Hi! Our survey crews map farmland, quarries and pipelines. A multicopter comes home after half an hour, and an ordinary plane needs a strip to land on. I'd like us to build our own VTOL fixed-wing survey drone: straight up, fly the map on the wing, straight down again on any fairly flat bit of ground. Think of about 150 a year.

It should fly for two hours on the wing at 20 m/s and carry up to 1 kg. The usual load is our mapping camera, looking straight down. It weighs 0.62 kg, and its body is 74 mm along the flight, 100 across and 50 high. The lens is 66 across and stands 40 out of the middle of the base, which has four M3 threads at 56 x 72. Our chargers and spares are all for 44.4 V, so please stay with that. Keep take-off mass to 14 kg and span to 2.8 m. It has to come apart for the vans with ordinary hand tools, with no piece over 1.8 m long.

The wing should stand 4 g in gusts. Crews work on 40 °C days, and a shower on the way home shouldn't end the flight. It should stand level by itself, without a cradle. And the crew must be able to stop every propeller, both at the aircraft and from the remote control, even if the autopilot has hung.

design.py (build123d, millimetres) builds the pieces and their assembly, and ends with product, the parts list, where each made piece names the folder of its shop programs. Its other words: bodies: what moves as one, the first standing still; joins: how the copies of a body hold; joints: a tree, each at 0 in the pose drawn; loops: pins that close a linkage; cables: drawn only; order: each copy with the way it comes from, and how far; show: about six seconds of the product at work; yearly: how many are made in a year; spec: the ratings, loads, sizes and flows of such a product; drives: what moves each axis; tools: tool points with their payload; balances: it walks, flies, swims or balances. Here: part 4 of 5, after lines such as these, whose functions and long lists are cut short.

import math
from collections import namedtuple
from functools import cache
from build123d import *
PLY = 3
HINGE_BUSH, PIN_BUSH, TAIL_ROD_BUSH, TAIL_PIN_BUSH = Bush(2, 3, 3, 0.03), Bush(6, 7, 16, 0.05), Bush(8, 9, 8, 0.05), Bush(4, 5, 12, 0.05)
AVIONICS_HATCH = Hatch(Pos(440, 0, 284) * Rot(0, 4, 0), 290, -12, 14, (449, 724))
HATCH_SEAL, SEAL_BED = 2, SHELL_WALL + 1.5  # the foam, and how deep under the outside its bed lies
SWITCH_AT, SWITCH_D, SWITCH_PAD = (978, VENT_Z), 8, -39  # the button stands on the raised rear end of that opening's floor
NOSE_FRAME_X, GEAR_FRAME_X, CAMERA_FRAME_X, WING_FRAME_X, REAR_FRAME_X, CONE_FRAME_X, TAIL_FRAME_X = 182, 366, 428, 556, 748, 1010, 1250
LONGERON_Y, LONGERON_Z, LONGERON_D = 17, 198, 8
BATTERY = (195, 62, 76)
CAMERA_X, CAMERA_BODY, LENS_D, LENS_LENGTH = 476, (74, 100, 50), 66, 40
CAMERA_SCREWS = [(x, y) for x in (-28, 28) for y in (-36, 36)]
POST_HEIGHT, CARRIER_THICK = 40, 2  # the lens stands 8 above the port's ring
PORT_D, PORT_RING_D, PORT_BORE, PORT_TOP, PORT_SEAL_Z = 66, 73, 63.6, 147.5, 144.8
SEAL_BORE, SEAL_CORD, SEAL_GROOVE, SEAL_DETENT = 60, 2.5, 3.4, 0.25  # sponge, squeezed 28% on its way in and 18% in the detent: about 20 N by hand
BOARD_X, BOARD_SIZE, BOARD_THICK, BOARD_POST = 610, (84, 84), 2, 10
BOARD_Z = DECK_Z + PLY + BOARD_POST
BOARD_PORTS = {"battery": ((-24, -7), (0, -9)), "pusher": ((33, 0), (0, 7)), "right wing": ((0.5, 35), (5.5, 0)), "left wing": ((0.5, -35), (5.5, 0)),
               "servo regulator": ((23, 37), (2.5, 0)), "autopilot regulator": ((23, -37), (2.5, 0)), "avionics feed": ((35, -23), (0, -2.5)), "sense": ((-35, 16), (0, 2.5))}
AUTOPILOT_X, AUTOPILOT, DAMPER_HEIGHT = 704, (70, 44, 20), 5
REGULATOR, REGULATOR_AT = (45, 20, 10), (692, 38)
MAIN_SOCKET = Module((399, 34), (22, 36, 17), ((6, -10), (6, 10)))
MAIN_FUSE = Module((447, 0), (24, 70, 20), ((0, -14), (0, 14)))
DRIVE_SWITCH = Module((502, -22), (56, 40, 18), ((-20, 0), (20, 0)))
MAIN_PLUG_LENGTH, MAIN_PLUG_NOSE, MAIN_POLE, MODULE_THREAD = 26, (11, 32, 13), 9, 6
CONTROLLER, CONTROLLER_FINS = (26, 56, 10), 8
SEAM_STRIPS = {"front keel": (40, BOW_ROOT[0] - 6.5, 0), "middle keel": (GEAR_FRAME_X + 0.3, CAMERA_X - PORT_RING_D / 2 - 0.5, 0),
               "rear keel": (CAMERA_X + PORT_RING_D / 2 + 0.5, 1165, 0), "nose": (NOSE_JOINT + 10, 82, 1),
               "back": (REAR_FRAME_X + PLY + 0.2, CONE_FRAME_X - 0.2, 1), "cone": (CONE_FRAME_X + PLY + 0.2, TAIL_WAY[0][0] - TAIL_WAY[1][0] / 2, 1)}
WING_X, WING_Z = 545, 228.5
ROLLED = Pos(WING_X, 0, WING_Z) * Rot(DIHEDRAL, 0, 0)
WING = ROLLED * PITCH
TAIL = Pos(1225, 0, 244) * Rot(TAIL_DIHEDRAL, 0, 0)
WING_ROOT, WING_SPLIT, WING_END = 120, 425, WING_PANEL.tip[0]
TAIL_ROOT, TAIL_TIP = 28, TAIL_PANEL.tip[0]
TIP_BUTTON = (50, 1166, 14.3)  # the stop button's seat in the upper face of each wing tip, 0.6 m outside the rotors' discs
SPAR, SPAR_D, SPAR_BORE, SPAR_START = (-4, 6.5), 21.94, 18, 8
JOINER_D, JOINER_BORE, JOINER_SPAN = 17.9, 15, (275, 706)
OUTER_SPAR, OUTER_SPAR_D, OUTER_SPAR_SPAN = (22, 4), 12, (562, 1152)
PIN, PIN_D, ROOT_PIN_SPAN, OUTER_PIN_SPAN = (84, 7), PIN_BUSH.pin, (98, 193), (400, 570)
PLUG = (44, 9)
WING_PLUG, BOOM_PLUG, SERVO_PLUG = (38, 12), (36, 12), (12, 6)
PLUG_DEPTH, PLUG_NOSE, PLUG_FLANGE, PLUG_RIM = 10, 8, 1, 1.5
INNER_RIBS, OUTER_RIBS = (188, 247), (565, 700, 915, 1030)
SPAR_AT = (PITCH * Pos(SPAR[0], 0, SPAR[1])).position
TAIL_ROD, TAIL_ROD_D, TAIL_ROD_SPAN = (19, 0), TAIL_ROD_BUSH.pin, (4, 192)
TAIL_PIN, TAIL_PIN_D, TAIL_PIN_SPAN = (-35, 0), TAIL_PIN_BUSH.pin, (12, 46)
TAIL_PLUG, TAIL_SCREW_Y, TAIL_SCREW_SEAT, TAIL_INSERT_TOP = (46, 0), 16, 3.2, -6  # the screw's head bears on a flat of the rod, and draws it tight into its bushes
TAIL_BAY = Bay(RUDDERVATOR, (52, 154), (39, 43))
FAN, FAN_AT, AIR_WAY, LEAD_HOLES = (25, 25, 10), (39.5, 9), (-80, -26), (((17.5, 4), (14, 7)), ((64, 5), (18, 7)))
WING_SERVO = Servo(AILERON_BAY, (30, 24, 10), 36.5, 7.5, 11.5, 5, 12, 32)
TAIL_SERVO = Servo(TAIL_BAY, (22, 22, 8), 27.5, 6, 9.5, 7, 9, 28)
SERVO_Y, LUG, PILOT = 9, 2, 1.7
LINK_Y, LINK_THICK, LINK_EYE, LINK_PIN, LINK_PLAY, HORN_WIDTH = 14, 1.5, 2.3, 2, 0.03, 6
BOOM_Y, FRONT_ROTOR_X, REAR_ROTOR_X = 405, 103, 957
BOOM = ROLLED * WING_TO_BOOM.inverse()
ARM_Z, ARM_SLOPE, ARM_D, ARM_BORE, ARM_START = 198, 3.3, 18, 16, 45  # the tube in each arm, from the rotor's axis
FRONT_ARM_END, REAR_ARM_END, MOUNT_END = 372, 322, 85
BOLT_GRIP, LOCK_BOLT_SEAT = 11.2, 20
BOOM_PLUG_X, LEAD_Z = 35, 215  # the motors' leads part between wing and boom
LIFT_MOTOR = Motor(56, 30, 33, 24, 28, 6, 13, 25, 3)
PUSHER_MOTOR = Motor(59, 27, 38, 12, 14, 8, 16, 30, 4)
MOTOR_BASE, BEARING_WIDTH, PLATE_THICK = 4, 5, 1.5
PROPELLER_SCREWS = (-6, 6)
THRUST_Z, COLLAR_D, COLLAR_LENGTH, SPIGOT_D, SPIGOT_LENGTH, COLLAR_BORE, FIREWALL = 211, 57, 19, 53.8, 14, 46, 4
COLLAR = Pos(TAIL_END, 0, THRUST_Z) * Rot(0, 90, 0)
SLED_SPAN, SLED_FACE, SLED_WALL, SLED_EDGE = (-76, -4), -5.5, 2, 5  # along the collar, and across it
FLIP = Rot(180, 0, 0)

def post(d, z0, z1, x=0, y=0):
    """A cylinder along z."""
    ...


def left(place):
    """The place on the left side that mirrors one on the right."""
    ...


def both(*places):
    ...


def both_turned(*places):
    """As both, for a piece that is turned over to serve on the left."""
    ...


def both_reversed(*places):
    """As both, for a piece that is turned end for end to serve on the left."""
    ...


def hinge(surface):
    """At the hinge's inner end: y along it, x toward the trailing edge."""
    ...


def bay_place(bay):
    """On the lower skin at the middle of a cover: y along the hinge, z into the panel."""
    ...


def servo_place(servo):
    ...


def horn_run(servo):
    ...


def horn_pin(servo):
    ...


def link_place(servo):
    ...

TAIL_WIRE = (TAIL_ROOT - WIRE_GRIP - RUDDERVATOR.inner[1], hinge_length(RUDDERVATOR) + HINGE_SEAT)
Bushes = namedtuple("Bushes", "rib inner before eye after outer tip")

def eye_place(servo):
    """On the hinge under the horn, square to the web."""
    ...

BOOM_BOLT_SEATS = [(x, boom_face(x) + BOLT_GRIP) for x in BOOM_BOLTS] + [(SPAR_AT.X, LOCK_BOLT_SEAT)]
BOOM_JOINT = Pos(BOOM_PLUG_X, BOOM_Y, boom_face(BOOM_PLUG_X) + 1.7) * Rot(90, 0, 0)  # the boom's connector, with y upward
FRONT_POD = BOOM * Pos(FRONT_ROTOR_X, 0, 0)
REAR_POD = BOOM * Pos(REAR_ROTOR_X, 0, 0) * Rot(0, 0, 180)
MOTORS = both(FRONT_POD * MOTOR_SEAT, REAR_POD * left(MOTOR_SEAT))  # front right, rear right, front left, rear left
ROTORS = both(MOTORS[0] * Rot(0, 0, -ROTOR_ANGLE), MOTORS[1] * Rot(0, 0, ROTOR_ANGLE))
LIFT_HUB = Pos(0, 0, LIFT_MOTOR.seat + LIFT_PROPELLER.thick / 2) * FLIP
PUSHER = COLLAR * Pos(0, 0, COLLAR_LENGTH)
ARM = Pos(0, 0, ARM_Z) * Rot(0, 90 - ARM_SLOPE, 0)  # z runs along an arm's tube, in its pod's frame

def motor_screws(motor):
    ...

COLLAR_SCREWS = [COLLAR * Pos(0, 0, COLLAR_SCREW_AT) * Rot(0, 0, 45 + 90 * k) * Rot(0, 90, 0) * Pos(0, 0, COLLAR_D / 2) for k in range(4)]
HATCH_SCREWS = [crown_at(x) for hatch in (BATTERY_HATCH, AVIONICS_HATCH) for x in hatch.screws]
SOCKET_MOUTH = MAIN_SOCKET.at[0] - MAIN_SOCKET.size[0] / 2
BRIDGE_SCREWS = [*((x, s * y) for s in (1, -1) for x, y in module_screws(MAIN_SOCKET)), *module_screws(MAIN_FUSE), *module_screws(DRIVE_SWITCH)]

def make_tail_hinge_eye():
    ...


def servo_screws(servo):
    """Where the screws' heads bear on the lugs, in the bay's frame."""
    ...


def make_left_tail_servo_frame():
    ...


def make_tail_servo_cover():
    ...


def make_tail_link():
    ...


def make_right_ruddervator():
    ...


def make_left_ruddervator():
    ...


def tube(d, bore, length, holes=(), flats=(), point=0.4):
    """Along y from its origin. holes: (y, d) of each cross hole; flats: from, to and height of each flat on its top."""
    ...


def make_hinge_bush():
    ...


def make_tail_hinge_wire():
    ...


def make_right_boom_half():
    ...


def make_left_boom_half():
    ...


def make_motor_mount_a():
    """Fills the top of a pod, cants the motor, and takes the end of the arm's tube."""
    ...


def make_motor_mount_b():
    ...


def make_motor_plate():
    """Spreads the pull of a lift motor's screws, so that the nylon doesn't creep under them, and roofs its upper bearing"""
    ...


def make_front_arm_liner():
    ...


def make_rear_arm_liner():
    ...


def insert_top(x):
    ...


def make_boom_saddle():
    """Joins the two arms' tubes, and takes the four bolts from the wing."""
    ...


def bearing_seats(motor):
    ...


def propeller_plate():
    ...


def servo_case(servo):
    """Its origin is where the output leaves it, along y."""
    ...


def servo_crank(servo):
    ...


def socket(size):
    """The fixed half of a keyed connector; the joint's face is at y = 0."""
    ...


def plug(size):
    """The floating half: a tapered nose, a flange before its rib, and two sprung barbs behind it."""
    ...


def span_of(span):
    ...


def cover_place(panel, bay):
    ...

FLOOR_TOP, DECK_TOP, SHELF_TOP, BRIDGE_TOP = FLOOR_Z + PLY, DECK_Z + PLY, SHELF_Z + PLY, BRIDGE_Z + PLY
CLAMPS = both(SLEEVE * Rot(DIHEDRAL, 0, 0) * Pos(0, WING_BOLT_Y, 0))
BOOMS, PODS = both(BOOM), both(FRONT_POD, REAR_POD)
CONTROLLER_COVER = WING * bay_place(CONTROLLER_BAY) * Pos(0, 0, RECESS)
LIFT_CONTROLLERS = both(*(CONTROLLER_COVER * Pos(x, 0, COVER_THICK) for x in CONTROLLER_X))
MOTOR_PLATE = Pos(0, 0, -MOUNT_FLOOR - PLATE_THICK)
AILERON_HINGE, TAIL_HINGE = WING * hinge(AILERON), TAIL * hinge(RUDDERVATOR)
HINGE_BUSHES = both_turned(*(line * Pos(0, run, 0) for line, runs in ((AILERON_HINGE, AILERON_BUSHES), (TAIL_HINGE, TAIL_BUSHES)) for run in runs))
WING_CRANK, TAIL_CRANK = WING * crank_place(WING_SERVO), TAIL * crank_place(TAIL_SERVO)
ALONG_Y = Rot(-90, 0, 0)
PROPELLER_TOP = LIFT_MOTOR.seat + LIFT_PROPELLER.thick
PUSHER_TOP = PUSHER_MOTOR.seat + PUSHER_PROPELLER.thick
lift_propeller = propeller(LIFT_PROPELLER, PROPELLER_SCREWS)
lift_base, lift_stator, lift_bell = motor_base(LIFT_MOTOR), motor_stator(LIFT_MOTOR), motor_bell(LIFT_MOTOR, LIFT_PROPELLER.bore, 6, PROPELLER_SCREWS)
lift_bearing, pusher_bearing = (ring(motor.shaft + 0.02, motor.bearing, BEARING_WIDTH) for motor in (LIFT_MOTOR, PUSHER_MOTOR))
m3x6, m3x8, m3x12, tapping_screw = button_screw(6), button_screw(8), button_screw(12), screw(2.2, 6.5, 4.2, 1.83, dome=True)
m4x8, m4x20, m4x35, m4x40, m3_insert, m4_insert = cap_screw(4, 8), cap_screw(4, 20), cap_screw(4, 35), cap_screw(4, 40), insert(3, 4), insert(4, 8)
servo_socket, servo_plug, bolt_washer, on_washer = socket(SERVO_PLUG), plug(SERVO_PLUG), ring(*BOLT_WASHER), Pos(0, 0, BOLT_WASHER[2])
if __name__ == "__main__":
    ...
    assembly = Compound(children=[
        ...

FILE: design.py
        left(TAIL * bay_place(TAIL_BAY)) * make_left_tail_servo_frame(),  # Left tail servo frame-1
        *[place * make_tail_servo_cover() for place in both_turned(cover_place(TAIL, TAIL_BAY))],  # Tail servo cover
        *[place * servo_case(TAIL_SERVO) for place in both_turned(TAIL * servo_place(TAIL_SERVO))],  # Tail servo
        *[place * servo_crank(TAIL_SERVO) for place in both_reversed(TAIL_CRANK)],  # Tail crank
        *[place * tapping_screw for place in both(*(TAIL * bay_place(TAIL_BAY) * Pos(at) * FLIP for at in servo_screws(TAIL_SERVO)))],  # Tail servo screw
        *[place * make_tail_link() for place in both(TAIL * link_place(TAIL_SERVO))],  # Tail link
        *[place * ALONG_Y * Pos(0, 0, -HORN_WIDTH / 2) * post(LINK_PIN, 0, HORN_WIDTH) for place in both(TAIL * horn_pin(TAIL_SERVO))],  # Ruddervator pin
        TAIL_HINGE * make_right_ruddervator(),  # Right ruddervator-1

        left(TAIL_HINGE) * make_left_ruddervator(),  # Left ruddervator-1
        *[place * make_tail_hinge_eye() for place in both(TAIL * eye_place(TAIL_SERVO))],  # Tail hinge eye
        *[place * make_tail_hinge_wire() for place in both_turned(TAIL_HINGE * Pos(0, TAIL_WIRE[0], 0))],  # Tail hinge wire
        *[place * make_hinge_bush() for place in HINGE_BUSHES],  # Hinge bush

        *[place * make_right_boom_half() for place in BOOMS],  # Right boom half
        *[place * make_left_boom_half() for place in BOOMS],  # Left boom half
        *[place * make_boom_saddle() for place in BOOMS],  # Boom saddle
        *[place * make_front_arm_liner() for place in BOOMS],  # Front arm liner
        *[place * make_rear_arm_liner() for place in BOOMS],  # Rear arm liner
        *[place * socket(BOOM_PLUG) for place in both_turned(ROLLED * BOOM_JOINT)],  # Boom socket
        *[place * plug(BOOM_PLUG) for place in both_turned(ROLLED * BOOM_JOINT)],  # Boom plug
        *[place * Pos(WING_X + x, 0, insert_top(x)) * m4_insert for place in BOOMS for x, _ in BOOM_BOLT_SEATS],  # Boom insert
        *[place * bolt_washer for place in both(*(ROLLED * Pos(x, BOOM_Y, z) for x, z in BOOM_BOLT_SEATS))],  # Boom washer
        *[place * on_washer * m4x20 for place in both(*(ROLLED * Pos(x, BOOM_Y, z) for x, z in BOOM_BOLT_SEATS[:-1]))],  # Boom bolt
        *[place * on_washer * m4x35 for place in both(ROLLED * Pos(SPAR_AT.X, BOOM_Y, LOCK_BOLT_SEAT))],  # Lock bolt
        *[place * ARM * Pos(0, 0, ARM_START + 0.2) * Rot(90, 0, 0) * tube(ARM_D, ARM_BORE, FRONT_ARM_END - ARM_START - 1) for place in PODS[0::2]],  # Front arm
        *[place * ARM * Pos(0, 0, ARM_START + 0.2) * Rot(90, 0, 0) * tube(ARM_D, ARM_BORE, REAR_ARM_END - ARM_START - 1) for place in PODS[1::2]],  # Rear arm
        *[PODS[k] * make_motor_mount_a() for k in (0, 3)],  # Motor mount A
        *[PODS[k] * make_motor_mount_b() for k in (1, 2)],  # Motor mount B
        *[place * MOTOR_PLATE * make_motor_plate() for place in MOTORS],  # Motor plate
        *[place * lift_base for place in MOTORS],  # Lift motor base
        *[place * lift_stator for place in MOTORS],  # Lift motor stator
        *[place * Pos(0, 0, z) * lift_bearing for place in MOTORS for z in bearing_seats(LIFT_MOTOR)],  # Lift motor bearing
        *[place * lift_bell for place in ROTORS],  # Lift motor bell
        *[place * MOTOR_PLATE * Pos(x, y, 0) * FLIP * m3x8 for place in MOTORS for x, y in motor_screws(LIFT_MOTOR)],  # Motor screw
        *[ROTORS[k] * LIFT_HUB * lift_propeller for k in (0, 3)],  # Anticlockwise propeller
        *[ROTORS[k] * LIFT_HUB * mirror(lift_propeller, Plane.XZ) for k in (1, 2)],  # Clockwise propeller
        *[place * Pos(0, 0, PROPELLER_TOP) * propeller_plate() for place in ROTORS],  # Propeller plate
        *[place * Pos(x, 0, PROPELLER_TOP + PLATE_THICK) * m3x12 for place in ROTORS for x in PROPELLER_SCREWS],  # Propeller screw
    ])


# ================================================================ the product
SIDES = (("Right", 1, 1), ("Left", 2, -1))  # its name, the number of its copies, and the sign of its y
ROTOR_NAMES = ("front right rotor", "rear right rotor", "front left rotor", "rear left rotor")
LIFT_PROPELLERS = ("Anticlockwise propeller-1", "Clockwise propeller-1", "Clockwise propeller-2", "Anticlockwise propeller-2")
MOUNTS = ("Motor mount A-1", "Motor mount B-1", "Motor mount B-2", "Motor mount A-2")
UP, DOWN, AFT, AHEAD, RIGHT, LEFT = [0, 0, 1], [0, 0, -1], [1, 0, 0], [-1, 0, 0], [0, 1, 0], [0, -1, 0]


def each(name, count, lot=1):
    """The names of one lot of copies."""
    return [f"{name}-{(lot - 1) * count + k + 1}" for k in range(count)]


def bushes_of(n):
    """The names of one side's hinge bushes: the aileron's and the ruddervator's."""
    return [Bushes(*each("Hinge bush", len(Bushes._fields), lot)) for lot in (2 * n - 1, 2 * n)]


def point(place, x=0, y=0, z=0, side=1):
    p = (place * Pos(x, y, z)).position
    return [round(p.X, 3), round(side * p.Y, 3), round(p.Z, 3)]


def way(place, x=0, y=0, z=0, side=1):
    v = (place * Pos(x, y, z)).position - place.position
    return [round(v.X, 5), round(side * v.Y, 5), round(v.Z, 5)]


def made(material, finish, *names):
    return {name: {"folder": name.lower().replace(" ", "_"), "material": material, "finish": finish} for name in names}


def sided(*names):
    return [f"{side} {name}" for name in names for side, _, _ in SIDES]


def standard(size, *names):
    return {name: {"bought": size} for name in names}


def unit(name, grams, finish="black plastic", material="ABS", **more):
    return {"bought": name, "grams": grams, "finish": finish, "material": material, **more}


def carbon(d, bore, length, note=""):
    size = f"tube {d:g} x {bore:g}" if bore else f"rod {d:g}"
    return unit(f"carbon fibre {size}, {length:g} long{note}", round(1.55e-3 * math.pi / 4 * (d * d - bore * bore) * length, 1), material="carbon fibre")


def tapped(d, pitch, places, z0, z1):
    return [{"male": False, "d": d, "pitch": pitch, "from": [round(x, 3), round(y, 3), z0], "to": [round(x, 3), round(y, 3), z1]} for x, y in places]


def module_threads(module):
    return tapped(3, 0.5, module.screws, 0, MODULE_THREAD)


def standoff_threads(length):
    depth = min(8, length / 2)
    return tapped(3, 0.5, [(0, 0)], 0, depth) + tapped(3, 0.5, [(0, 0)], length, length - depth)


LIFT_UNIT = "brushless outrunner motor 56 x 39, 24N28P, 180 rpm/V, 44.4 V, 35 A peak"
PUSHER_UNIT = "brushless outrunner motor 59 x 38, 12N14P, 190 rpm/V, 44.4 V, 45 A peak"
WING_SERVO_UNIT, TAIL_SERVO_UNIT = "digital wing servo 30 x 10, 7.4 V, 0.7 N m, metal gears", "digital wing servo 22 x 8, 7.4 V, 0.5 N m, metal gears"
SERVO_CONNECTOR, CONTROLLER_UNIT = "keyed 5-pin servo connector 5 A", f"brushless speed controller 44.4 V 60 A with heat sink, fins {CONTROLLER_FINS} high"
METAL = "aluminium 6061-T6"

PIECES = {
    **made("ASA", "white paint", *sided("shell", "inner upper skin", "inner lower skin", "outer upper skin", "outer lower skin", "tail upper skin", "tail lower skin", "boom half"),
           "Battery hatch", "Avionics hatch", "Aileron skin A", "Aileron skin B", "Aileron servo cover", "Tail servo cover"),
    **made("ASA", "white plastic", *(f"{name.capitalize()} strip" for name in SEAM_STRIPS), *sided("inner edge strip", "outer edge strip"), "Tail edge strip"),
    **made("PA12", "white paint", *sided("root fairing", "wing tip", "tail tip", "ruddervator"), "Nose cap", "Fin shoe", "Tail saddle", "Port cap", "Vent panel", "Aileron horn"),
    **made("PA12", "white plastic", *sided("boom rib", "hinge rib", "tail root rib", "controller frame", "aileron servo frame", "tail servo frame"), "Battery hatch rim", "Avionics hatch rim",
           "Port ring", "Gear block", "Sleeve clamp", "Boom saddle", "Aileron inner rib", "Aileron horn rib", "Aileron outer rib", "Aileron hinge eye", "Tail hinge eye", "Controller sled",
           "Fin strip", "Front arm liner", "Rear arm liner"),
    **made("PA12", "black paint", "Motor mount A", "Motor mount B"),
    **made("plywood", "plywood", "Nose frame", "Gear frame", "Wing frame", "Rear frame", "Cone frame", "Tail frame", "Fin strut", "Floor", "Battery stop", "Avionics deck", "Nose shelf",
           "Root rib", "Inner rib A", "Inner rib B", "Inner web", "Outer root rib", "Outer rib A", "Outer rib B", "Outer rib C", "Outer rib D", "Outer web",
           "Tail rib A", "Tail rib B", "Tail rib C", "Tail web", "Middle web", "Camera frame", "Power bridge"),
    **made("brass C360", "brass", "Hinge bush", "Pin bush", "Tail spar bush", "Tail pin bush"), **made("foam", "black foam", "Battery pad"),
    **made("aluminium 7075-T6", "white paint", "Landing bow"), **made(METAL, "white paint", "Controller cover", "Motor collar"),
    **made(METAL, "aluminium", "Wing sleeve", "Camera carrier", "Motor plate"),
    **made("stainless steel 304", "stainless steel", "Aileron link", "Tail link", "Aileron hinge wire", "Tail hinge wire"),
    **made("FR4", "green plastic", "Power board"),
    # Machine screws are bought with a nylon locking patch: liquid thread lock would crack the skins
    **standard("INSERT M3x4", "Hatch insert", "Tail insert"), **standard("INSERT M4x8", "Bow insert", "Clamp insert", "Boom insert"),
    **standard("ISO7380 M3x6", "Hatch screw", "Collar screw", "Board screw"), **standard("ISO7380 M3x12", "Propeller screw"),
    **standard("ISO7380 M3x8", "Floor screw", "Carrier screw", "Camera screw", "Deck screw", "Motor screw", "Bridge screw"), **standard("ISO4762 M3x14", "Tail screw"),
    **standard("ISO4762 M4x8", "Pusher screw"), **standard("ISO4762 M4x20", "Boom bolt"), **standard("ISO4762 M4x35", "Lock bolt"), **standard("ISO4762 M4x40", "Wing bolt"),
    **standard("ISO7380 M4x12", "Bow screw"), **standard("TAPPING 2.2x6.5", "Cover screw", "Aileron servo screw", "Tail servo screw"),
    **standard("ISO2338 2x6", "Aileron pin", "Ruddervator pin"), **standard("ISO7089 M8", "Propeller washer"), **standard("ISO7040 M8", "Propeller nut"),
    **{name: unit("large or penny washer ISO7093 M4, 12 x 1, zinc steel", 0.8, "zinc steel", "steel") for name in ("Wing washer", "Boom washer")},
    "Port seal": unit(f"silicone sponge cord ring {SEAL_BORE} x {SEAL_CORD}", 0.3, "grey foam", "foam"),
    **{name: unit(f"self-adhesive EPDM foam tape {HATCH_SEAL} thick", 1, "black foam", "foam") for name in ("Battery hatch seal", "Avionics hatch seal")},
    "Camera post": unit("hexagon standoff M3 x 40, female-female, 5.5 across flats, brass", 8.1, "brass", "brass", threads=standoff_threads(POST_HEIGHT)),
    "Board post": unit("hexagon standoff M3 x 10, female-female, 5.5 across flats, brass", 1.76, "brass", "brass", threads=standoff_threads(BOARD_POST)),
    "Longeron": carbon(LONGERON_D, LONGERON_D - 2, TAIL_FRAME_X + PLY - WING_FRAME_X),
    "Inner spar": carbon(SPAR_D, SPAR_BORE, WING_SPLIT - 1 - SPAR_START, ", ground and cross-drilled"),
    "Joiner": carbon(JOINER_D, JOINER_BORE, span_of(JOINER_SPAN), ", ground, stepped and cross-drilled"),
    "Outer spar": carbon(OUTER_SPAR_D, OUTER_SPAR_D - 2, span_of(OUTER_SPAR_SPAN)),
    "Root pin": carbon(PIN_D, 0, span_of(ROOT_PIN_SPAN)), "Outer pin": carbon(PIN_D, 0, span_of(OUTER_PIN_SPAN)),
    "Tail spar": carbon(TAIL_ROD_D, 0, span_of(TAIL_ROD_SPAN), ", stepped, flatted and cross-drilled"), "Tail pin": carbon(TAIL_PIN_D, 0, span_of(TAIL_PIN_SPAN)),
    "Front arm": carbon(ARM_D, ARM_BORE, FRONT_ARM_END - ARM_START - 1), "Rear arm": carbon(ARM_D, ARM_BORE, REAR_ARM_END - ARM_START - 1),
    "Lift motor base": unit(LIFT_UNIT, 22, "black paint", METAL, threads=tapped(3, 0.5, motor_screws(LIFT_MOTOR), 0, MOTOR_BASE)),
    "Lift motor stator": unit(LIFT_UNIT, 115, "copper", "copper"), "Lift motor bearing": unit(LIFT_UNIT, 3, "steel", "bearing steel 100Cr6"),
    "Lift motor bell": unit(LIFT_UNIT, 72, "black paint", METAL, threads=tapped(3, 0.5, [(x, 0) for x in PROPELLER_SCREWS], LIFT_MOTOR.seat, LIFT_MOTOR.seat - 5.5)),
    "Pusher base": unit(PUSHER_UNIT, 28, "black paint", METAL, threads=tapped(4, 0.7, motor_screws(PUSHER_MOTOR), 0, MOTOR_BASE)),
    "Pusher stator": unit(PUSHER_UNIT, 130, "copper", "copper"), "Pusher bearing": unit(PUSHER_UNIT, 4, "steel", "bearing steel 100Cr6"),
    "Pusher bell": unit(PUSHER_UNIT, 104, "dark grey paint", METAL, threads=[{"male": True, "d": 8, "pitch": 1.25, "from": [0, 0, PUSHER_TOP - 2], "to": [0, 0, PUSHER_MOTOR.seat + 23]}]),
    "Anticlockwise propeller": unit("carbon propeller 18.4 x 6.1, anticlockwise", 34, "#56626e plastic", "carbon fibre"),
    "Clockwise propeller": unit("carbon propeller 18.4 x 6.1, clockwise", 34, "#56626e plastic", "carbon fibre"),
    "Pusher propeller": unit("carbon pusher propeller 16 x 10", 38, "#2b2d30 plastic", "carbon fibre"),
    "Propeller plate": unit("propeller cover plate 20, holes 12 apart", 1.2, "black paint", METAL),
    "Controller fan": unit("axial fan 25 x 25 x 10, 5 V 0.5 W, 6 m3/h", 7, material="PBT-GF30"),
    "Lift controller": unit(CONTROLLER_UNIT, 52, "black paint", METAL), "Pusher controller": unit(CONTROLLER_UNIT + ", and fan socket", 52, "black paint", METAL),
    "Aileron servo": unit(WING_SERVO_UNIT, 22, "black paint", METAL), "Aileron crank": unit(WING_SERVO_UNIT, 2, "aluminium", METAL),
    "Tail servo": unit(TAIL_SERVO_UNIT, 11, "black paint", METAL), "Tail crank": unit(TAIL_SERVO_UNIT, 1, "aluminium", METAL),
    "Wing socket": unit("keyed wing connector, socket, 2 x 100 A and 9 x 5 A", 12), "Wing plug": unit("keyed wing connector, floating plug, 2 x 100 A and 9 x 5 A", 12, material="PA6"),
    "Boom socket": unit("keyed motor connector, socket, 6 x 40 A", 9), "Boom plug": unit("keyed motor connector, floating plug, 6 x 40 A", 9, material="PA6"),
    "Aileron socket": unit(SERVO_CONNECTOR + ", socket", 1), "Aileron plug": unit(SERVO_CONNECTOR + ", floating plug", 1, material="PA6"),
    "Tail socket": unit(SERVO_CONNECTOR + ", socket", 1), "Tail plug": unit(SERVO_CONNECTOR + ", floating plug", 1, material="PA6"),
    "Battery": unit("lithium battery pack 6S 22.2 V 25 Ah 200 A with protection board and thermistor", 1900, "dark grey plastic"),
    "Strap": unit("hook-and-loop battery strap 20 wide", 10, "black fabric", "fabric"),
    "Battery socket": unit("two-pole anti-spark connector 200 A, male, for screwing down", 30, material="PA6", threads=module_threads(MAIN_SOCKET)),
    "Battery plug": unit("two-pole anti-spark connector 200 A, female", 28, material="PA6"),
    "Main fuse": unit("bolt-down fuse 200 A 58 V in a covered holder", 42, material="PA6", threads=module_threads(MAIN_FUSE)),
    "Drive switch": unit("solid-state contactor 60 V 200 A with pre-charge, stop loop, two supervised stop inputs, radio stop input and an unswitched output fused at 10 A", 65, "black paint", METAL, threads=module_threads(DRIVE_SWITCH)),
    "Autopilot": unit("autopilot module with three inertial sensors and barometer, 5 V 2.5 W", 73),
    "Damper": unit("self-adhesive gel damping pad 10 x 5", 0.4, "blue rubber", "silicone"),
    "Servo regulator": unit("DC-DC power supply module 60 W, 44.4 V to 7.4 V", 20), "Autopilot regulator": unit("DC-DC power supply module 25 W, 44.4 V to 5 V", 18),
    "Radio": unit("telemetry radio module 900 MHz, 5 V 4 W", 22), "Receiver": unit("radio control receiver 2.4 GHz, 5 V 0.5 W", 6),
    "Airspeed sensor": unit("differential pressure airspeed sensor, 5 V 0.1 W", 5), "GNSS receiver": unit("RTK GNSS receiver with antenna and compass, 5 V 1 W", 45),
    "Aerial": unit("stub antenna 900 MHz with bulkhead socket", 6, "dark grey plastic"), "Arming button": unit("lit latching push button 8 mm, 5 V", 4),
    "Stop button": unit("sealed push button 8 mm with red cap 14 and two sensing resistors", 4, "red plastic"),
    "Pitot tube": unit("pitot-static tube 6 x 160", 11, "dark grey paint", METAL),
    "Camera": unit("mapping camera 61 MP with 35 mm lens, 7.4 V 6 W", 620, "black paint", METAL, threads=tapped(3, 0.5, CAMERA_SCREWS, 0, 7))}
PIECES["Motor collar"]["threads"] = [{"male": False, "d": 3, "pitch": 0.5, "from": point(COLLAR.inverse() * place, z=(SPIGOT_D - COLLAR_D) / 2), "to": point(COLLAR.inverse() * place, z=(COLLAR_BORE - COLLAR_D) / 2)} for place in COLLAR_SCREWS]

bodies, joins, joints, loops, drives = {"airframe": []}, [], [], [], []


def join(how, pieces, to):
    joins.extend([a, b, how] for a in pieces for b in to)


def axis(name, on, at, along, **more):
    joints.append({"name": name, "type": "hinge", "on": on, "moves": name, "at": at, "axis": along, **more})


# ---------------------------------------------------------------- rotors
for k, name in enumerate(ROTOR_NAMES, 1):
    bodies[name] = [f"Lift motor bell-{k}", LIFT_PROPELLERS[k - 1], f"Propeller plate-{k}", *each("Propeller screw", 2, k)]
    axis(name, "airframe", point(MOTORS[k - 1]), way(MOTORS[k - 1], z=-1))
    drives.append({"joint": name, "by": [f"Lift motor stator-{k}", f"Lift motor bell-{k}"], "rated": 0.9, "peak": 1.8, "speed": 48000})
bodies["pusher"] = ["Pusher bell-1", "Pusher propeller-1", "Propeller washer-1", "Propeller nut-1"]
axis("pusher", "airframe", point(PUSHER), AFT)
drives.append({"joint": "pusher", "by": ["Pusher stator-1", "Pusher bell-1"], "rated": 1.1, "peak": 2.2, "speed": 45000})

# ---------------------------------------------------------------- control surfaces: servo, crank, link, horn
for hand, n, s in SIDES:
    wing_bushes, tail_bushes = bushes_of(n)
    for label, kind, panel, servo, stall, bushes, pieces in (
            ("aileron", "Aileron", WING, WING_SERVO, 0.7, wing_bushes, [f"Aileron {part}-{n}" for part in ("skin A", "skin B", "inner rib", "horn rib", "outer rib", "horn", "pin")]),
            ("ruddervator", "Tail", TAIL, TAIL_SERVO, 0.5, tail_bushes, [f"{hand} ruddervator-1", f"Ruddervator pin-{n}"])):
        name, surface = f"{hand.lower()} {label}", servo.bay.surface
        along, gearing = way(panel * hinge(surface), y=1, side=s), servo.horn / servo.crank
        bodies.update({name: [*pieces, bushes.inner, bushes.before, bushes.after, bushes.outer], f"{name} crank": [f"{kind} crank-{n}"], f"{name} link": [f"{kind} link-{n}"]})
        axis(name, "airframe", point(panel * hinge(surface), y=horn_run(servo), side=s), along, range=[-surface.throw, surface.throw])
        axis(f"{name} crank", "airframe", point(panel * servo_place(servo), side=s), along)
        axis(f"{name} link", f"{name} crank", point(panel * link_place(servo), side=s), along)
        loops.append({"between": [f"{name} link", name], "at": point(panel * horn_pin(servo), side=s), "axis": along})
        drives.append({"joint": name, "by": [f"{kind} servo-{n}", f"{kind} crank-{n}"], "rated": round(0.5 * stall * gearing, 2), "peak": round(stall * gearing, 2), "speed": round(500 / gearing)})
bodies["port cap"] = ["Port cap-1", "Port seal-1"]
# The cap comes right out
joints.append({"name": "port cap", "type": "slide", "on": "airframe", "moves": "port cap", "at": [CAMERA_X, 0, PORT_SEAL_Z], "axis": DOWN, "range": [0, 40], "loose": True,
               "holds_by": ["Port seal-1", "Port ring-1"]})

# ---------------------------------------------------------------- bonded and pressed joins
SHELLS, FRAMES = ["Right shell-1", "Left shell-1"], [f"{name} frame-1" for name in ("Nose", "Gear", "Wing", "Rear", "Cone", "Tail")]
KEEL_STRIPS, CROWN_STRIPS = ([f"{name.capitalize()} strip-1" for name, strip in SEAM_STRIPS.items() if strip[2] == crown] for crown in (0, 1))
join("glue", [*KEEL_STRIPS, *CROWN_STRIPS, "Fin strip-1", "Camera frame-1"], SHELLS)
join("glue", ["Camera frame-1", "Wing frame-1"], ["Power bridge-1"])
join("glue", ["Battery hatch seal-1"], ["Battery hatch rim-1"])
join("glue", ["Avionics hatch seal-1"], ["Avionics hatch rim-1"])
join("glue", [*FRAMES, "Battery hatch rim-1", "Avionics hatch rim-1", "Nose cap-1", "Port ring-1", "Gear block-1", "Tail saddle-1"], SHELLS)
join("glue", ["Right shell-1", "Vent panel-1", "Aerial-1"], ["Left shell-1"])
join("glue", [*FRAMES[:3], "Camera frame-1", "Gear block-1", "Radio-1", *each("Battery stop", 2)], ["Floor-1"])
join("glue", [*FRAMES[2:4], "Servo regulator-1", "Autopilot regulator-1", *each("Damper", 4)], ["Avionics deck-1"])
join("glue", each("Damper", 4), ["Autopilot-1"])
join("glue", each("Longeron", 2), FRAMES[2:])
join("glue", ["Nose frame-1", "GNSS receiver-1", "Receiver-1", "Airspeed sensor-1"], ["Nose shelf-1"])
join("glue", ["Motor collar-1", "Pusher controller-1"], ["Controller sled-1"])
join("glue", ["Controller fan-3"], ["Pusher controller-1"])
join("glue", ["Tail frame-1", "Fin shoe-1"], ["Fin strut-1"])
join("glue", ["Fin shoe-1"], SHELLS)
join("glue", each("Sleeve clamp", 2), ["Wing frame-1", "Wing sleeve-1"])
join("glue", ["Pitot tube-1"], ["Nose cap-1"])
join("glue", ["Arming button-1"], ["Vent panel-1"])
join("glue", ["Tail frame-1", *each("Tail socket", 2), *each("Tail spar bush", 4), *each("Tail pin bush", 2)], ["Tail saddle-1"])
join("press", each("Hatch insert", 2), ["Battery hatch rim-1"])
join("press", each("Hatch insert", 2, 2), ["Avionics hatch rim-1"])
join("press", each("Bow insert", 4), ["Gear block-1"])
join("press", each("Tail insert", 2), ["Tail saddle-1"])
for hand, n, s in SIDES:
    own, shared = lambda *names: [f"{hand} {name}-1" for name in names], lambda *names: [f"{name}-{n}" for name in names]
    join("press", shared("Clamp insert"), shared("Sleeve clamp"))
    join("press", shared("Battery plug"), shared("Battery socket"))
    join("glue", shared("Battery pad"), shared("Battery stop"))
    join("glue", own("root fairing"), [*own("shell"), "Wing sleeve-1", *shared("Wing socket"), f"Pin bush-{2 * n - 1}"])
    ribs = [*shared("Root rib", "Inner rib A", "Inner rib B"), *own("boom rib")]
    join("glue", [*ribs, *shared("Inner web"), *own("inner edge strip")], own("inner upper skin", "inner lower skin"))
    join("glue", shared("Inner web"), ribs)
    join("glue", own("inner upper skin", "controller frame"), own("inner lower skin"))
    join("glue", shared("Inner spar"), ribs)
    join("glue", shared("Root pin"), ribs[:2])
    join("snap", shared("Wing plug"), ribs[:1])
    join("snap", shared("Boom plug"), ribs[-1:])
    join("glue", [*shared("Aileron socket"), f"Pin bush-{2 * n}"], ribs[-1:])
    join("glue", shared("Controller fan"), shared("Inner rib B"))
    join("glue", each("Lift controller", 2, n), shared("Controller cover"))
    ribs = [*shared("Outer root rib", "Outer rib A"), *own("hinge rib"), *shared("Outer rib B", "Outer rib C", "Outer rib D"), *own("wing tip")]
    join("glue", [*ribs, *shared("Middle web", "Outer web"), *own("outer edge strip")], own("outer upper skin", "outer lower skin"))
    join("glue", shared("Middle web"), ribs[:3])
    join("glue", shared("Outer web"), ribs[2:-1])
    join("glue", own("outer upper skin", "aileron servo frame"), own("outer lower skin"))
    join("glue", shared("Joiner"), ribs[:4])
    join("glue", shared("Outer spar"), ribs[1:])
    join("glue", shared("Outer pin"), ribs[:2])
    join("snap", shared("Aileron plug"), ribs[:1])
    join("glue", shared("Stop button"), own("wing tip"))
    join("glue", shared("Aileron hinge eye"), shared("Outer web"))
    join("glue", shared("Aileron servo cover"), own("aileron servo frame"))
    join("glue", shared("Aileron inner rib", "Aileron horn rib", "Aileron outer rib"), shared("Aileron skin A", "Aileron skin B"))
    join("glue", shared("Aileron skin A"), shared("Aileron skin B"))
    join("glue", shared("Aileron horn"), shared("Aileron skin A" if s > 0 else "Aileron skin B"))
    join("glue", shared("Aileron pin"), shared("Aileron horn"))
    ribs = [*own("tail root rib"), *shared("Tail rib A", "Tail rib B", "Tail rib C"), *own("tail tip")]
    join("glue", [*ribs, *shared("Tail web", "Tail edge strip")], own("tail upper skin", "tail lower skin"))
    join("glue", shared("Tail web"), ribs[1:-1])
    join("glue", own("tail upper skin", "tail servo frame"), own("tail lower skin"))
    join("glue", shared("Tail spar"), ribs[:3])
    join("glue", shared("Tail pin"), ribs[:1])
    join("snap", shared("Tail plug"), ribs[:1])
    join("glue", shared("Tail hinge eye"), shared("Tail web"))
    join("glue", shared("Tail servo cover"), own("tail servo frame"))
    join("glue", shared("Ruddervator pin"), own("ruddervator"))
    seats = [*own("hinge rib"), *shared("Aileron inner rib", "Aileron horn rib", "Aileron hinge eye", "Aileron horn rib", "Aileron outer rib"), *own("wing tip"),
             *own("tail root rib", "ruddervator", "ruddervator"), *shared("Tail hinge eye"), *own("ruddervator", "ruddervator", "tail tip")]
    for copy, seat in zip(each("Hinge bush", len(seats), n), seats):
        join("glue", [copy], [seat])
    mounts = MOUNTS[2 * n - 2:2 * n]
    join("glue", shared("Boom socket"), shared("Boom saddle"))
    join("glue", [*mounts, *shared("Boom saddle", "Front arm liner", "Rear arm liner")], shared("Right boom half", "Left boom half"))
    join("glue", shared("Right boom half"), shared("Left boom half"))
    join("glue", shared("Front arm"), [mounts[0], *shared("Boom saddle", "Front arm liner")])
    join("glue", shared("Rear arm"), [mounts[1], *shared("Boom saddle", "Rear arm liner")])
    for plate, mount in zip(each("Motor plate", 2, n), mounts):
        join("glue", [plate], [mount])
    join("press", each("Boom insert", 4, n), shared("Boom saddle"))


# ---------------------------------------------------------------- order of assembly
def put(copies, come_from=None, travel=0, **more):
    return {"put": [copies] if isinstance(copies, str) else list(copies), **({"from": come_from, "travel": travel} if come_from else {}), **more}


def driven(copies, places, travel):
    """Screws or inserts, each along its own axis."""
    return [put(copy, way(place, z=1), travel) for copy, place in zip(copies, places)]


def group(name, *steps):
    return {"group": name, "steps": list(steps)}


def linkage_steps(kind, pin, panel, servo, n, s):
    """Link, pin, servo, its screws and its cover."""
    bay = panel * bay_place(servo.bay)
    down = way(bay, z=-1, side=s)
    return [put(f"{kind} link-{n}", way(panel * link_place(servo), x=1, side=s), 70), put(f"{pin} pin-{n}", way(bay, y=1, side=s), 10),
            put([f"{kind} servo-{n}", f"{kind} crank-{n}"], path=[way(bay, y=-2.2, side=s), way(bay, z=-30, side=s)]),
            put(each(f"{kind} servo screw", 2, n), down, 25), put(f"{kind} servo cover-{n}", down, 10)]


def side_steps(hand, n, s):
    """The groups of one side: inner wing, aileron, outer wing, tail panel and boom."""
    own, shared = lambda *names: [f"{hand} {name}-1" for name in names], lambda *names: [f"{name}-{n}" for name in names]
    side, (up, down, out, inward) = hand.lower(), (way(WING, *v, side=s) for v in (UP, DOWN, RIGHT, LEFT))
    tail_up, tail_down, tail_out, tail_in = (way(TAIL, *v, side=s) for v in (UP, DOWN, RIGHT, LEFT))
    boom_up, boom_down, hinge_up = way(BOOM, z=1, side=s), way(BOOM, z=-1, side=s), way(AILERON_HINGE, z=1, side=s)
    lower, upper = ("Aileron skin B", "Aileron skin A")[::s]
    motors = []
    for k in (2 * n - 1, 2 * n):
        motors += [put([f"Lift motor base-{k}", f"Lift motor stator-{k}", *each("Lift motor bearing", 2, k), f"Lift motor bell-{k}"], way(MOTORS[k - 1], z=1), 50),
                   put(each("Motor screw", 4, k), way(MOTORS[k - 1], z=-1), 25)]
    front, rear = (way(pod * ARM, z=-1, side=s) for pod in (FRONT_POD, REAR_POD))
    (wing_bush, tail_bush), along, back = bushes_of(n), way(AILERON_HINGE, y=1, side=s), way(AILERON_HINGE, y=-1, side=s)
    tail_along, tail_back = way(TAIL_HINGE, y=1, side=s), way(TAIL_HINGE, y=-1, side=s)
    from_slot = lambda copy, line, y: put(copy, path=[way(line, y=y * (HINGE_BUSH.length + 0.5), side=s), way(line, x=-15, side=s)])
    return [
        group(f"{side} controllers", put(shared("Controller cover")), put(each("Lift controller", 2, n), up, 20)),
        group(f"{side} inner frame", put(shared("Inner web")), put(shared("Inner rib A", "Inner rib B"), down, 40), put(shared("Inner spar"), inward, 320), put(shared("Root rib"), inward, 130),
              put(own("boom rib"), out, 50), put(shared("Root pin", "Wing plug"), inward, 90), put([*shared("Aileron socket"), f"Pin bush-{2 * n}"], out, 25),
              put(shared("Boom plug"), boom_down, 20), put(shared("Controller fan"), up, 40)),
        group(f"{side} inner wing", put(own("inner lower skin")), put(own("controller frame", "inner edge strip"), up, 30), put(f"@{side} inner frame", up, 50),
              put(own("inner upper skin"), up, 50), put(f"@{side} controllers", way(CONTROLLER_COVER, z=-1, side=s), 30), put(each("Cover screw", 4, n), way(CONTROLLER_COVER, z=-1, side=s), 15)),
        group(f"{side} horn rib", put(shared("Aileron horn rib")), from_slot(wing_bush.before, AILERON_HINGE, 1), from_slot(wing_bush.after, AILERON_HINGE, -1)),
        group(f"{side} aileron", put(shared(lower)), put(f"@{side} horn rib", hinge_up, 20), put(shared("Aileron inner rib", "Aileron outer rib"), hinge_up, 20), put(shared(upper), hinge_up, 20),
              put(wing_bush.inner, back, 10), put(wing_bush.outer, along, 10), put(shared("Aileron horn"), hinge_up, 15)),
        group(f"{side} outer frame", put(shared("Outer web")), put(shared("Outer rib B", "Outer rib C", "Outer rib D"), down, 40), put(own("hinge rib"), inward, 20), put(shared("Middle web"), inward, 20),
              put(shared("Outer rib A"), down, 40), put(shared("Outer root rib"), inward, 20), put(shared("Joiner", "Outer pin", "Aileron plug"), inward, 300), put(shared("Outer spar"), out, 600),
              put(shared("Aileron hinge eye"), up, 20), put([wing_bush.rib, wing_bush.eye], along, 10)),
        group(f"{side} wing tip", put(own("wing tip")), put(wing_bush.tip, back, 15), put(shared("Stop button"), up, 20)),
        group(f"{side} outer wing", put(own("outer lower skin")), put(own("aileron servo frame", "outer edge strip"), up, 30), put(f"@{side} outer frame", up, 50), put(own("outer upper skin"), up, 50),
              put(f"@{side} aileron", way(AILERON_HINGE, x=1, side=s), 40), put(f"@{side} wing tip", out, 30), put(shared("Aileron hinge wire"), back, 740),
              *linkage_steps("Aileron", "Aileron", WING, WING_SERVO, n, s)),
        group(f"{side} tail frame", put(shared("Tail web")), put(shared("Tail rib A", "Tail rib B", "Tail rib C"), tail_down, 30), put(shared("Tail spar"), tail_in, 180), put(own("tail root rib"), tail_in, 50),
              put(shared("Tail pin", "Tail plug"), tail_in, 40), put(shared("Tail hinge eye"), tail_up, 20), put([tail_bush.rib, tail_bush.eye], tail_along, 10)),
        group(f"{side} tail tip", put(own("tail tip")), put(tail_bush.tip, tail_back, 15)),
        group(f"{side} ruddervator", put(own("ruddervator")), put(tail_bush.inner, tail_back, 10), put(tail_bush.outer, tail_along, 10),
              from_slot(tail_bush.before, TAIL_HINGE, 1), from_slot(tail_bush.after, TAIL_HINGE, -1)),
        group(f"{side} tail panel", put(own("tail lower skin")), put([*own("tail servo frame"), *shared("Tail edge strip")], tail_up, 25), put(f"@{side} tail frame", tail_up, 30),
              put(f"@{side} tail tip", tail_up, 25), put(own("tail upper skin"), tail_up, 30),
              put(f"@{side} ruddervator", AFT, 50), put(shared("Tail hinge wire"), tail_back, 340), *linkage_steps("Tail", "Ruddervator", TAIL, TAIL_SERVO, n, s)),
        group(f"{side} boom", put(shared("Boom saddle")), put(each("Boom insert", 4, n), boom_up, 30), put(shared("Front arm"), front, 90), put(shared("Rear arm"), rear, 90),
              put(shared("Front arm liner"), front, 270), put(shared("Rear arm liner"), rear, 210),
              put(MOUNTS[2 * n - 2], front, 50), put(MOUNTS[2 * n - 1], rear, 50), *(put(f"Motor plate-{k}", way(MOTORS[k - 1], z=-1), 15) for k in (2 * n - 1, 2 * n)),
              put(shared("Right boom half"), way(BOOMS[n - 1], y=1), 50), put(shared("Left boom half"), way(BOOMS[n - 1], y=-1), 50), *motors, put(shared("Boom socket"), boom_up, 20)),
        put(f"@{side} inner wing", out, 130), put(shared("Wing washer"), boom_up, 100), put(shared("Wing bolt"), boom_up, 100),
        put(f"@{side} boom", boom_down, 60), put(each("Boom washer", 4, n), boom_up, 30), put(each("Boom bolt", 3, n), boom_up, 40),
        put(f"@{side} outer wing", out, 170), put(shared("Lock bolt"), boom_up, 60), put(f"@{side} tail panel", tail_out, 40), put(shared("Tail screw"), tail_up, 30)]


ORDER = [
    put("Floor-1"), group("gear seat", put("Gear block-1"), put(each("Bow insert", 4), DOWN, 20)), put("@gear seat", DOWN, 30), put("Gear frame-1", DOWN, 110),
    put(each("Battery stop", 2), UP, 10), put(each("Battery pad", 2), AHEAD, 8), put("Camera frame-1", AFT, 140),
    put("Nose frame-1", AHEAD, 10), put("Nose shelf-1", AHEAD, 10), put("Wing frame-1", AFT, 10), put("Avionics deck-1", AFT, 10), put("Rear frame-1", AFT, 10),
    put(each("Longeron", 2), AFT, 210), put("Cone frame-1", AFT, 260), put("Tail frame-1", AFT, 10), put("Fin strut-1", DOWN, 25), put(KEEL_STRIPS, DOWN, 20),
    group("wing seat", put("Wing sleeve-1"), *(put(f"Sleeve clamp-{n}", way(WING, y=1, side=s), 100) for _, n, s in SIDES), *driven(each("Clamp insert", 2), [place * FLIP for place in CLAMPS], 12)),
    put("@wing seat", AHEAD, 20), put([*each("Camera post", 4), *each("Board post", 4)], UP, 20), put([*each("Floor screw", 4), *each("Deck screw", 4)], DOWN, 15),
    group("battery rim", put("Battery hatch rim-1"), *driven(each("Hatch insert", 2), HATCH_SCREWS[:2], 10)),
    group("avionics rim", put("Avionics hatch rim-1"), *driven(each("Hatch insert", 2, 2), HATCH_SCREWS[2:], 10)),
    group("vent", put("Vent panel-1"), put("Arming button-1", LEFT, 25)),
    group("left side", put("Left shell-1"), put("@battery rim", RIGHT, 110), put("@avionics rim", RIGHT, 110), put("@vent", RIGHT, 60), put("Port ring-1", RIGHT, 50), put("Nose cap-1", RIGHT, 40),
          put([*CROWN_STRIPS, "Fin strip-1"], RIGHT, 30), put("Aerial-1", DOWN, 40)),
    put("@left side", LEFT, 230), put("Right shell-1", RIGHT, 140), put("Fin shoe-1", DOWN, 15), put("Pitot tube-1", AHEAD, 50),
    *(step for hand, n, s in SIDES for step in (put(f"{hand} root fairing-1", way(WING, y=1, side=s), 60), put([f"Wing socket-{n}", f"Pin bush-{2 * n - 1}"], way(WING, y=1, side=s), 25))),
    group("tail seat", put("Tail saddle-1"), *(step for _, n, s in SIDES for step in (put(f"Tail insert-{n}", way(TAIL, z=-1, side=s), 25),
          put([f"Tail socket-{n}", f"Tail pin bush-{n}", f"Tail spar bush-{2 * n - 1}"], way(TAIL, y=1, side=s), 30), put(f"Tail spar bush-{2 * n}", way(TAIL, y=1, side=s), 15)))),
    put("@tail seat", UP, 40), put("Landing bow-1", DOWN, 20), put(each("Bow screw", 4), DOWN, 20),
    group("pusher", put("Motor collar-1"), put(["Pusher base-1", "Pusher stator-1", *each("Pusher bearing", 2), "Pusher bell-1"], AFT, 20), put(each("Pusher screw", 4), AHEAD, 45),
          put("Controller sled-1", AHEAD, 15), put("Pusher controller-1", RIGHT, 20), put("Controller fan-3", RIGHT, 20)),
    put("@pusher", AFT, 90), *driven(each("Collar screw", 4), COLLAR_SCREWS, 12),
    put("Radio-1", path=[[0, 0, 3], [-250, 0, 0], [0, 0, 180]]),
    put(["GNSS receiver-1", "Receiver-1", "Airspeed sensor-1"], UP, 90),
    put("Servo regulator-1", path=[[0, 0, 3], [-15, -25, 0], [0, 0, 110]]), put("Autopilot regulator-1", path=[[0, 0, 3], [-15, 25, 0], [0, 0, 110]]),
    group("autopilot", put("Autopilot-1"), put(each("Damper", 4), DOWN, 10)), put("@autopilot", path=[[0, 0, 15], [-40, 0, 0], [0, 0, 100]]),
    put("Power board-1", UP, 110), put(each("Board screw", 4), UP, 100),
    group("camera", put("Camera carrier-1"), put("Camera-1", UP, 50), put(each("Camera screw", 4), DOWN, 45)),
    put("@camera", path=[[0, 0, 3], [-190, 0, 0], [0, 0, 170]]), put(each("Carrier screw", 4), UP, 140),
    group("bridge", put("Power bridge-1"), put([*each("Battery socket", 2), "Main fuse-1", "Drive switch-1"], UP, 20), put(each("Bridge screw", len(BRIDGE_SCREWS)), DOWN, 15)),
    put("@bridge", path=[[0, 0, 5.5], [-210, 0, 0], [0, 0, 80]]),
    *side_steps(*SIDES[0]), *side_steps(*SIDES[1]),
    put(each("Battery", 2), UP, 170), put(each("Strap", 2), in_place="threaded"), put(each("Battery plug", 2), AHEAD, 60),
    put(["Battery hatch seal-1", "Avionics hatch seal-1"], UP, 30),
    put("Battery hatch-1", UP, 30), put("Avionics hatch-1", way(AVIONICS_HATCH.place, z=1), 30), *driven(each("Hatch screw", 4), HATCH_SCREWS, 12),
    group("port cap", put("Port cap-1"), put("Port seal-1", UP, 10)), put("@port cap", DOWN, 25),
    *(step for k, place in enumerate(MOTORS, 1) for step in (put(LIFT_PROPELLERS[k - 1], way(place, z=1), 20), put(f"Propeller plate-{k}", way(place, z=1), 10), put(each("Propeller screw", 2, k), way(place, z=1), 20))),
    put("Pusher propeller-1", AFT, 35), put("Propeller washer-1", AFT, 20), put("Propeller nut-1", AFT, 20)]


# ---------------------------------------------------------------- harness
PHASE_D, MAIN_D, BRANCH_D, CONTROLLER_D = 3.5, 8, 5, 4.3  # silicone leads of 2, 16, 6 and 4 mm2
MAIN_Z, OUTER_POLE = BRIDGE_TOP + MAIN_SOCKET.size[2] / 2, MAIN_SOCKET.at[1] + MAIN_POLE
# The pusher's leads lie in a wave, so that collar and controller can be drawn out of the tail
TAIL_RUN = [(790, 0, 181), (812, 0, 196), (829, 0, 222), (850, 0, 238), (871, 0, 222), (881, 0, 198), (902, 0, 182), (923, 0, 198), (933, 0, 220), (955, 0, 236), (985, 0, 226),
            (1012, 0, 220), (1130, 0, 214), (1251, 0, 213), point(COLLAR, 0, 1, SLED_SPAN[0])]


def headings(run):
    """At each point, from the one before to the one after."""
    steps = [(b - a).normalized() for a, b in zip(run, run[1:])]
    return [(a + b).normalized() for a, b in zip(steps[:1] + steps, steps + steps[-1:])]


def cable(d, colour, *points):
    run = [Vector(p) for p in points]
    return {"d": d, "finish": f"{colour} rubber", "through": [["airframe", [round(c, 2) for c in p], [round(c, 3) for c in h]] for p, h in zip(run, headings(run))]}

def phases(*points):
    """A motor's three leads of 2 mm2, in a bundle."""
    run, out, cores = [Vector(p) for p in points], Vector(0, 0, 1), []
    for p, h in zip(run, headings(run)):
        out = (out - h * out.dot(h)).normalized()
        cores.append([p + out.rotate(Axis((0, 0, 0), h), 120 * k) * (PHASE_D / math.sqrt(3)) for k in range(3)])
    return [cable(PHASE_D, colour, *core) for colour, core in zip(("black", "yellow", "blue"), zip(*cores))]


def pair(d, apart, *points):
    """A plus and a minus lead side by side."""
    return [cable(d, colour, *(Vector(p) + sign * Vector(apart) for p in points)) for colour, sign in (("red", 1), ("black", -1))]


def servo_lead(*points):
    """Plus, minus and signal."""
    return [*pair(1.2, (1.2, 0, 0), *points), cable(1.2, "orange", *points)]


def on_board(port, z):
    (x, y), _ = BOARD_PORTS[port]
    return Vector(BOARD_X + x, y, BOARD_Z + z)


def pole(port, z, sign):
    """The plus (1) or minus (-1) pole of a terminal on the board."""
    return on_board(port, z) + sign * Vector(BOARD_PORTS[port][1])


def on_module(module, end, y):
    """On the front (-1) or rear (1) face of a unit on the bridge, level with the main leads."""
    return module.at[0] + end * module.size[0] / 2, y, MAIN_Z


def side_cables(hand, n, s):
    flip = lambda *points: [(x, s * y, z) for x, y, z in points]
    wing, tail, boom, joint = (lambda *points, place=place: [point(place, *p, side=s) for p in points] for place in (WING, TAIL, BOOM, ROLLED * BOOM_JOINT))
    to_servo = lambda panel, servo: [point(panel * bay_place(servo.bay), -6, y, z, side=s) for y, z in ((-32, 8.5), (SERVO_Y - servo.size[1], 8))]
    y, pack_top, root, fan_rib = MAIN_SOCKET.at[1], FLOOR_TOP + BATTERY[2], WING_ROOT + PLUG_DEPTH, INNER_RIBS[1] + PLY / 2
    port, regulator = f"{hand.lower()} wing", "servo regulator" if s > 0 else "autopilot regulator"
    rear, aft, ahead = AUTOPILOT_X + AUTOPILOT[0] / 2, REGULATOR_AT[0] + REGULATOR[0] / 2, REGULATOR_AT[0] - REGULATOR[0] / 2
    loop = [point(Pos(318, y, 262) * Rot(0, angle, 0), z=-25) for angle in range(0, 181, 45)]
    # The stop button's lead ends on top of the drive switch from the right wing, and on its side from the left one
    to_switch = ([(572, 74, 247), (568, 57, 262), (558, 42, 272), (541, 22, 281), (526, 4, 289), (516, -7, 290), (512, -12, 283)] if s > 0 else
                 [(572, -74, 247), (568, -61, 262), (558, -56, 271), (537, -52, 275), (520, -42, 275)])
    cables = [
        *pair(MAIN_D, (0, -MAIN_POLE, 0), *flip((376, y, pack_top), (369, y, pack_top + 4), (350, y, pack_top + 6), *loop, (340, y, 280), (SOCKET_MOUTH - MAIN_PLUG_LENGTH, y, MAIN_Z))),
        cable(MAIN_D, "blue", *flip(on_module(MAIN_SOCKET, 1, y - MAIN_POLE), on_module(MAIN_FUSE, -1, y - MAIN_POLE))),
        *pair(BRANCH_D, (*BOARD_PORTS[port][1], 0), on_board(port, BOARD_THICK), on_board(port, 20), *flip((607, 41, 249), (599, 56, 253), (591, 72, 244)), *wing((42, 90, 9), (42, WING_ROOT - PLUG_DEPTH, 9))),
        cable(3, "grey", *flip((669, 18, 220), (660, 18, 226), (650, 22, 240), (634, 42, 245), (616, 60, 241)), *wing((58, 82, 9), (57, WING_ROOT - PLUG_DEPTH, 9))),
        *pair(2, (1.8, 1, 0), on_board(regulator, BOARD_THICK), on_board(regulator, 10), *flip((635.5, 37, 232), (642, 37, 235), (649, 37, 231), (656, 37, 221), (662, 38, 212), (ahead, 38, 210))),
        *pair(2, (0, 0, 1.2), *flip((aft, 38, 210), (722, 38, 210), (730, 31, 214), (731, 22, 217))),
        *servo_lead(*wing((58, root, 12), (61, 150, 11), (67, 190, 9), (70, fan_rib, 5.5), (72, 280, 12), (71, 335, 14), (56, 380, 14), (46, 402, 12), (PLUG[0], WING_SPLIT - PLUG_DEPTH, 9))),
        *pair(1.2, (0.6, 0, 0), *wing((38, root, 12), (30, 190, 12), (23.2, 225, 7), (23, fan_rib, 6), (23.5, 253, 8), (FAN_AT[0] - FAN[0] / 2, 257, 12))),
        *servo_lead(*wing((PLUG[0], WING_SPLIT + PLUG_DEPTH, 9), (45, 460, 9), (52, OUTER_RIBS[0], 7), (50, 632, 7), (52, 701, 6)), *to_servo(WING, WING_SERVO)),
        *servo_lead(*flip((rear, 13, 219), (750, 13, 221), (880, 12, 226), (1011, 12, 226), (1130, 10, 222), (1251, 6, 220), (1266, 5, 225), (1271, 5, 237)),
              *tail((TAIL_PLUG[0], 11, 0), (TAIL_PLUG[0], TAIL_ROOT - PLUG_DEPTH, 0))),
        *servo_lead(*tail((TAIL_PLUG[0], TAIL_ROOT + PLUG_DEPTH, 0), (46, 60, 0), (42, 109, 0)), *to_servo(TAIL, TAIL_SERVO)),
        cable(1.6, "grey", *wing((47.2, WING_SPLIT + PLUG_DEPTH, 9), (50, 460, 9), (60, 566.5, 7), (58, 632, 7), (66, 701.5, 6), (89.5, 795, 4), (89.5, 848, 4), (70, 916.5, 5.5),
                                 (60, 1031.5, 5), (54, 1137, 5), (TIP_BUTTON[0], TIP_BUTTON[1] - SWITCH_D / 2, 5))),
        cable(1.6, "grey", *wing((60, root, 7), (62.5, 150, 6.5), (66.5, 190, 5.5), (70.3, fan_rib, 2.9), (72.5, 280, 9), (71.5, 335, 11), (55, 386, 11.5), (52.5, 396, 11), (48.2, 405, 9.8),
                                 (47.2, WING_SPLIT - PLUG_DEPTH, 9))),
        cable(1.6, "grey", *wing((30, WING_ROOT - PLUG_DEPTH, 9), (30, 92, 9)), *to_switch)]
    for esc, pod, x, hole, turn, end in ((LIFT_CONTROLLERS[0], FRONT_POD, 32, 16, -1, FRONT_ARM_END), (LIFT_CONTROLLERS[1], REAR_POD, 50, 60.5, 1, REAR_ARM_END)):
        at_controller = lambda dx, *ys: [point(esc, dx, y, 5.5, side=s) for y in ys]
        way_in = lambda dx, dz: wing((x + dx, root, 8), (x + dx, 150, 8), ((x + hole) / 2 + dx, 190, 8), (hole + dx, fan_rib, 4.3 + dz))
        cables += pair(CONTROLLER_D, (2.3, 0, 0), *way_in(0, 0), *at_controller(0, -CONTROLLER[1] / 2))
        cables.append(cable(1.6, "white", *way_in(6, -1), *at_controller(6, -CONTROLLER[1] / 2)))
        cables += phases(*at_controller(0, CONTROLLER[1] / 2, 42), *joint((11 * turn, 13, 30), (9 * turn, 16, 17), (8 * turn, 15.5, 8), (8 * turn, PLUG_DEPTH, 0)))
        cables += phases(*joint((4 * turn, -PLUG_DEPTH, 0)), *boom(*((WING_X + BOOM_PLUG_X + dx * turn, 0, LEAD_Z + dz) for dx, dz in ((9, 2.5), (18, 0), (35, 0)))),
                         *(point(pod * ARM, dx, 0, z, side=s) for dx, z in ((3, end - 5), (0, 150), (-3.8, ARM_START), (-5, 34), (-5.2, LIFT_MOTOR.d / 2 - 5))))
    return cables


def along_side(s, z):
    """From the nose past the batteries and the camera to the autopilot."""
    return [(x, s * y, h + z) for x, y, h in ((168, 59, 225), (184, 66, 228), (240, 76, 226), (367, 82, 221), (430, 79, 219), (557, 68, 216), (620, 57, 222), (654, 48, 229), (663, 30, 228), (662, 16, 221), (669, 10, 217))]


def down_to_board(sign):
    """A main lead's bend from the bridge to its pole."""
    foot = pole("battery", BOARD_THICK, sign)
    return [*(point(Pos(foot.X - 28, foot.Y, MAIN_Z - 28) * Rot(0, angle, 0), z=28) for angle in (0, 30, 60, 90)), foot]
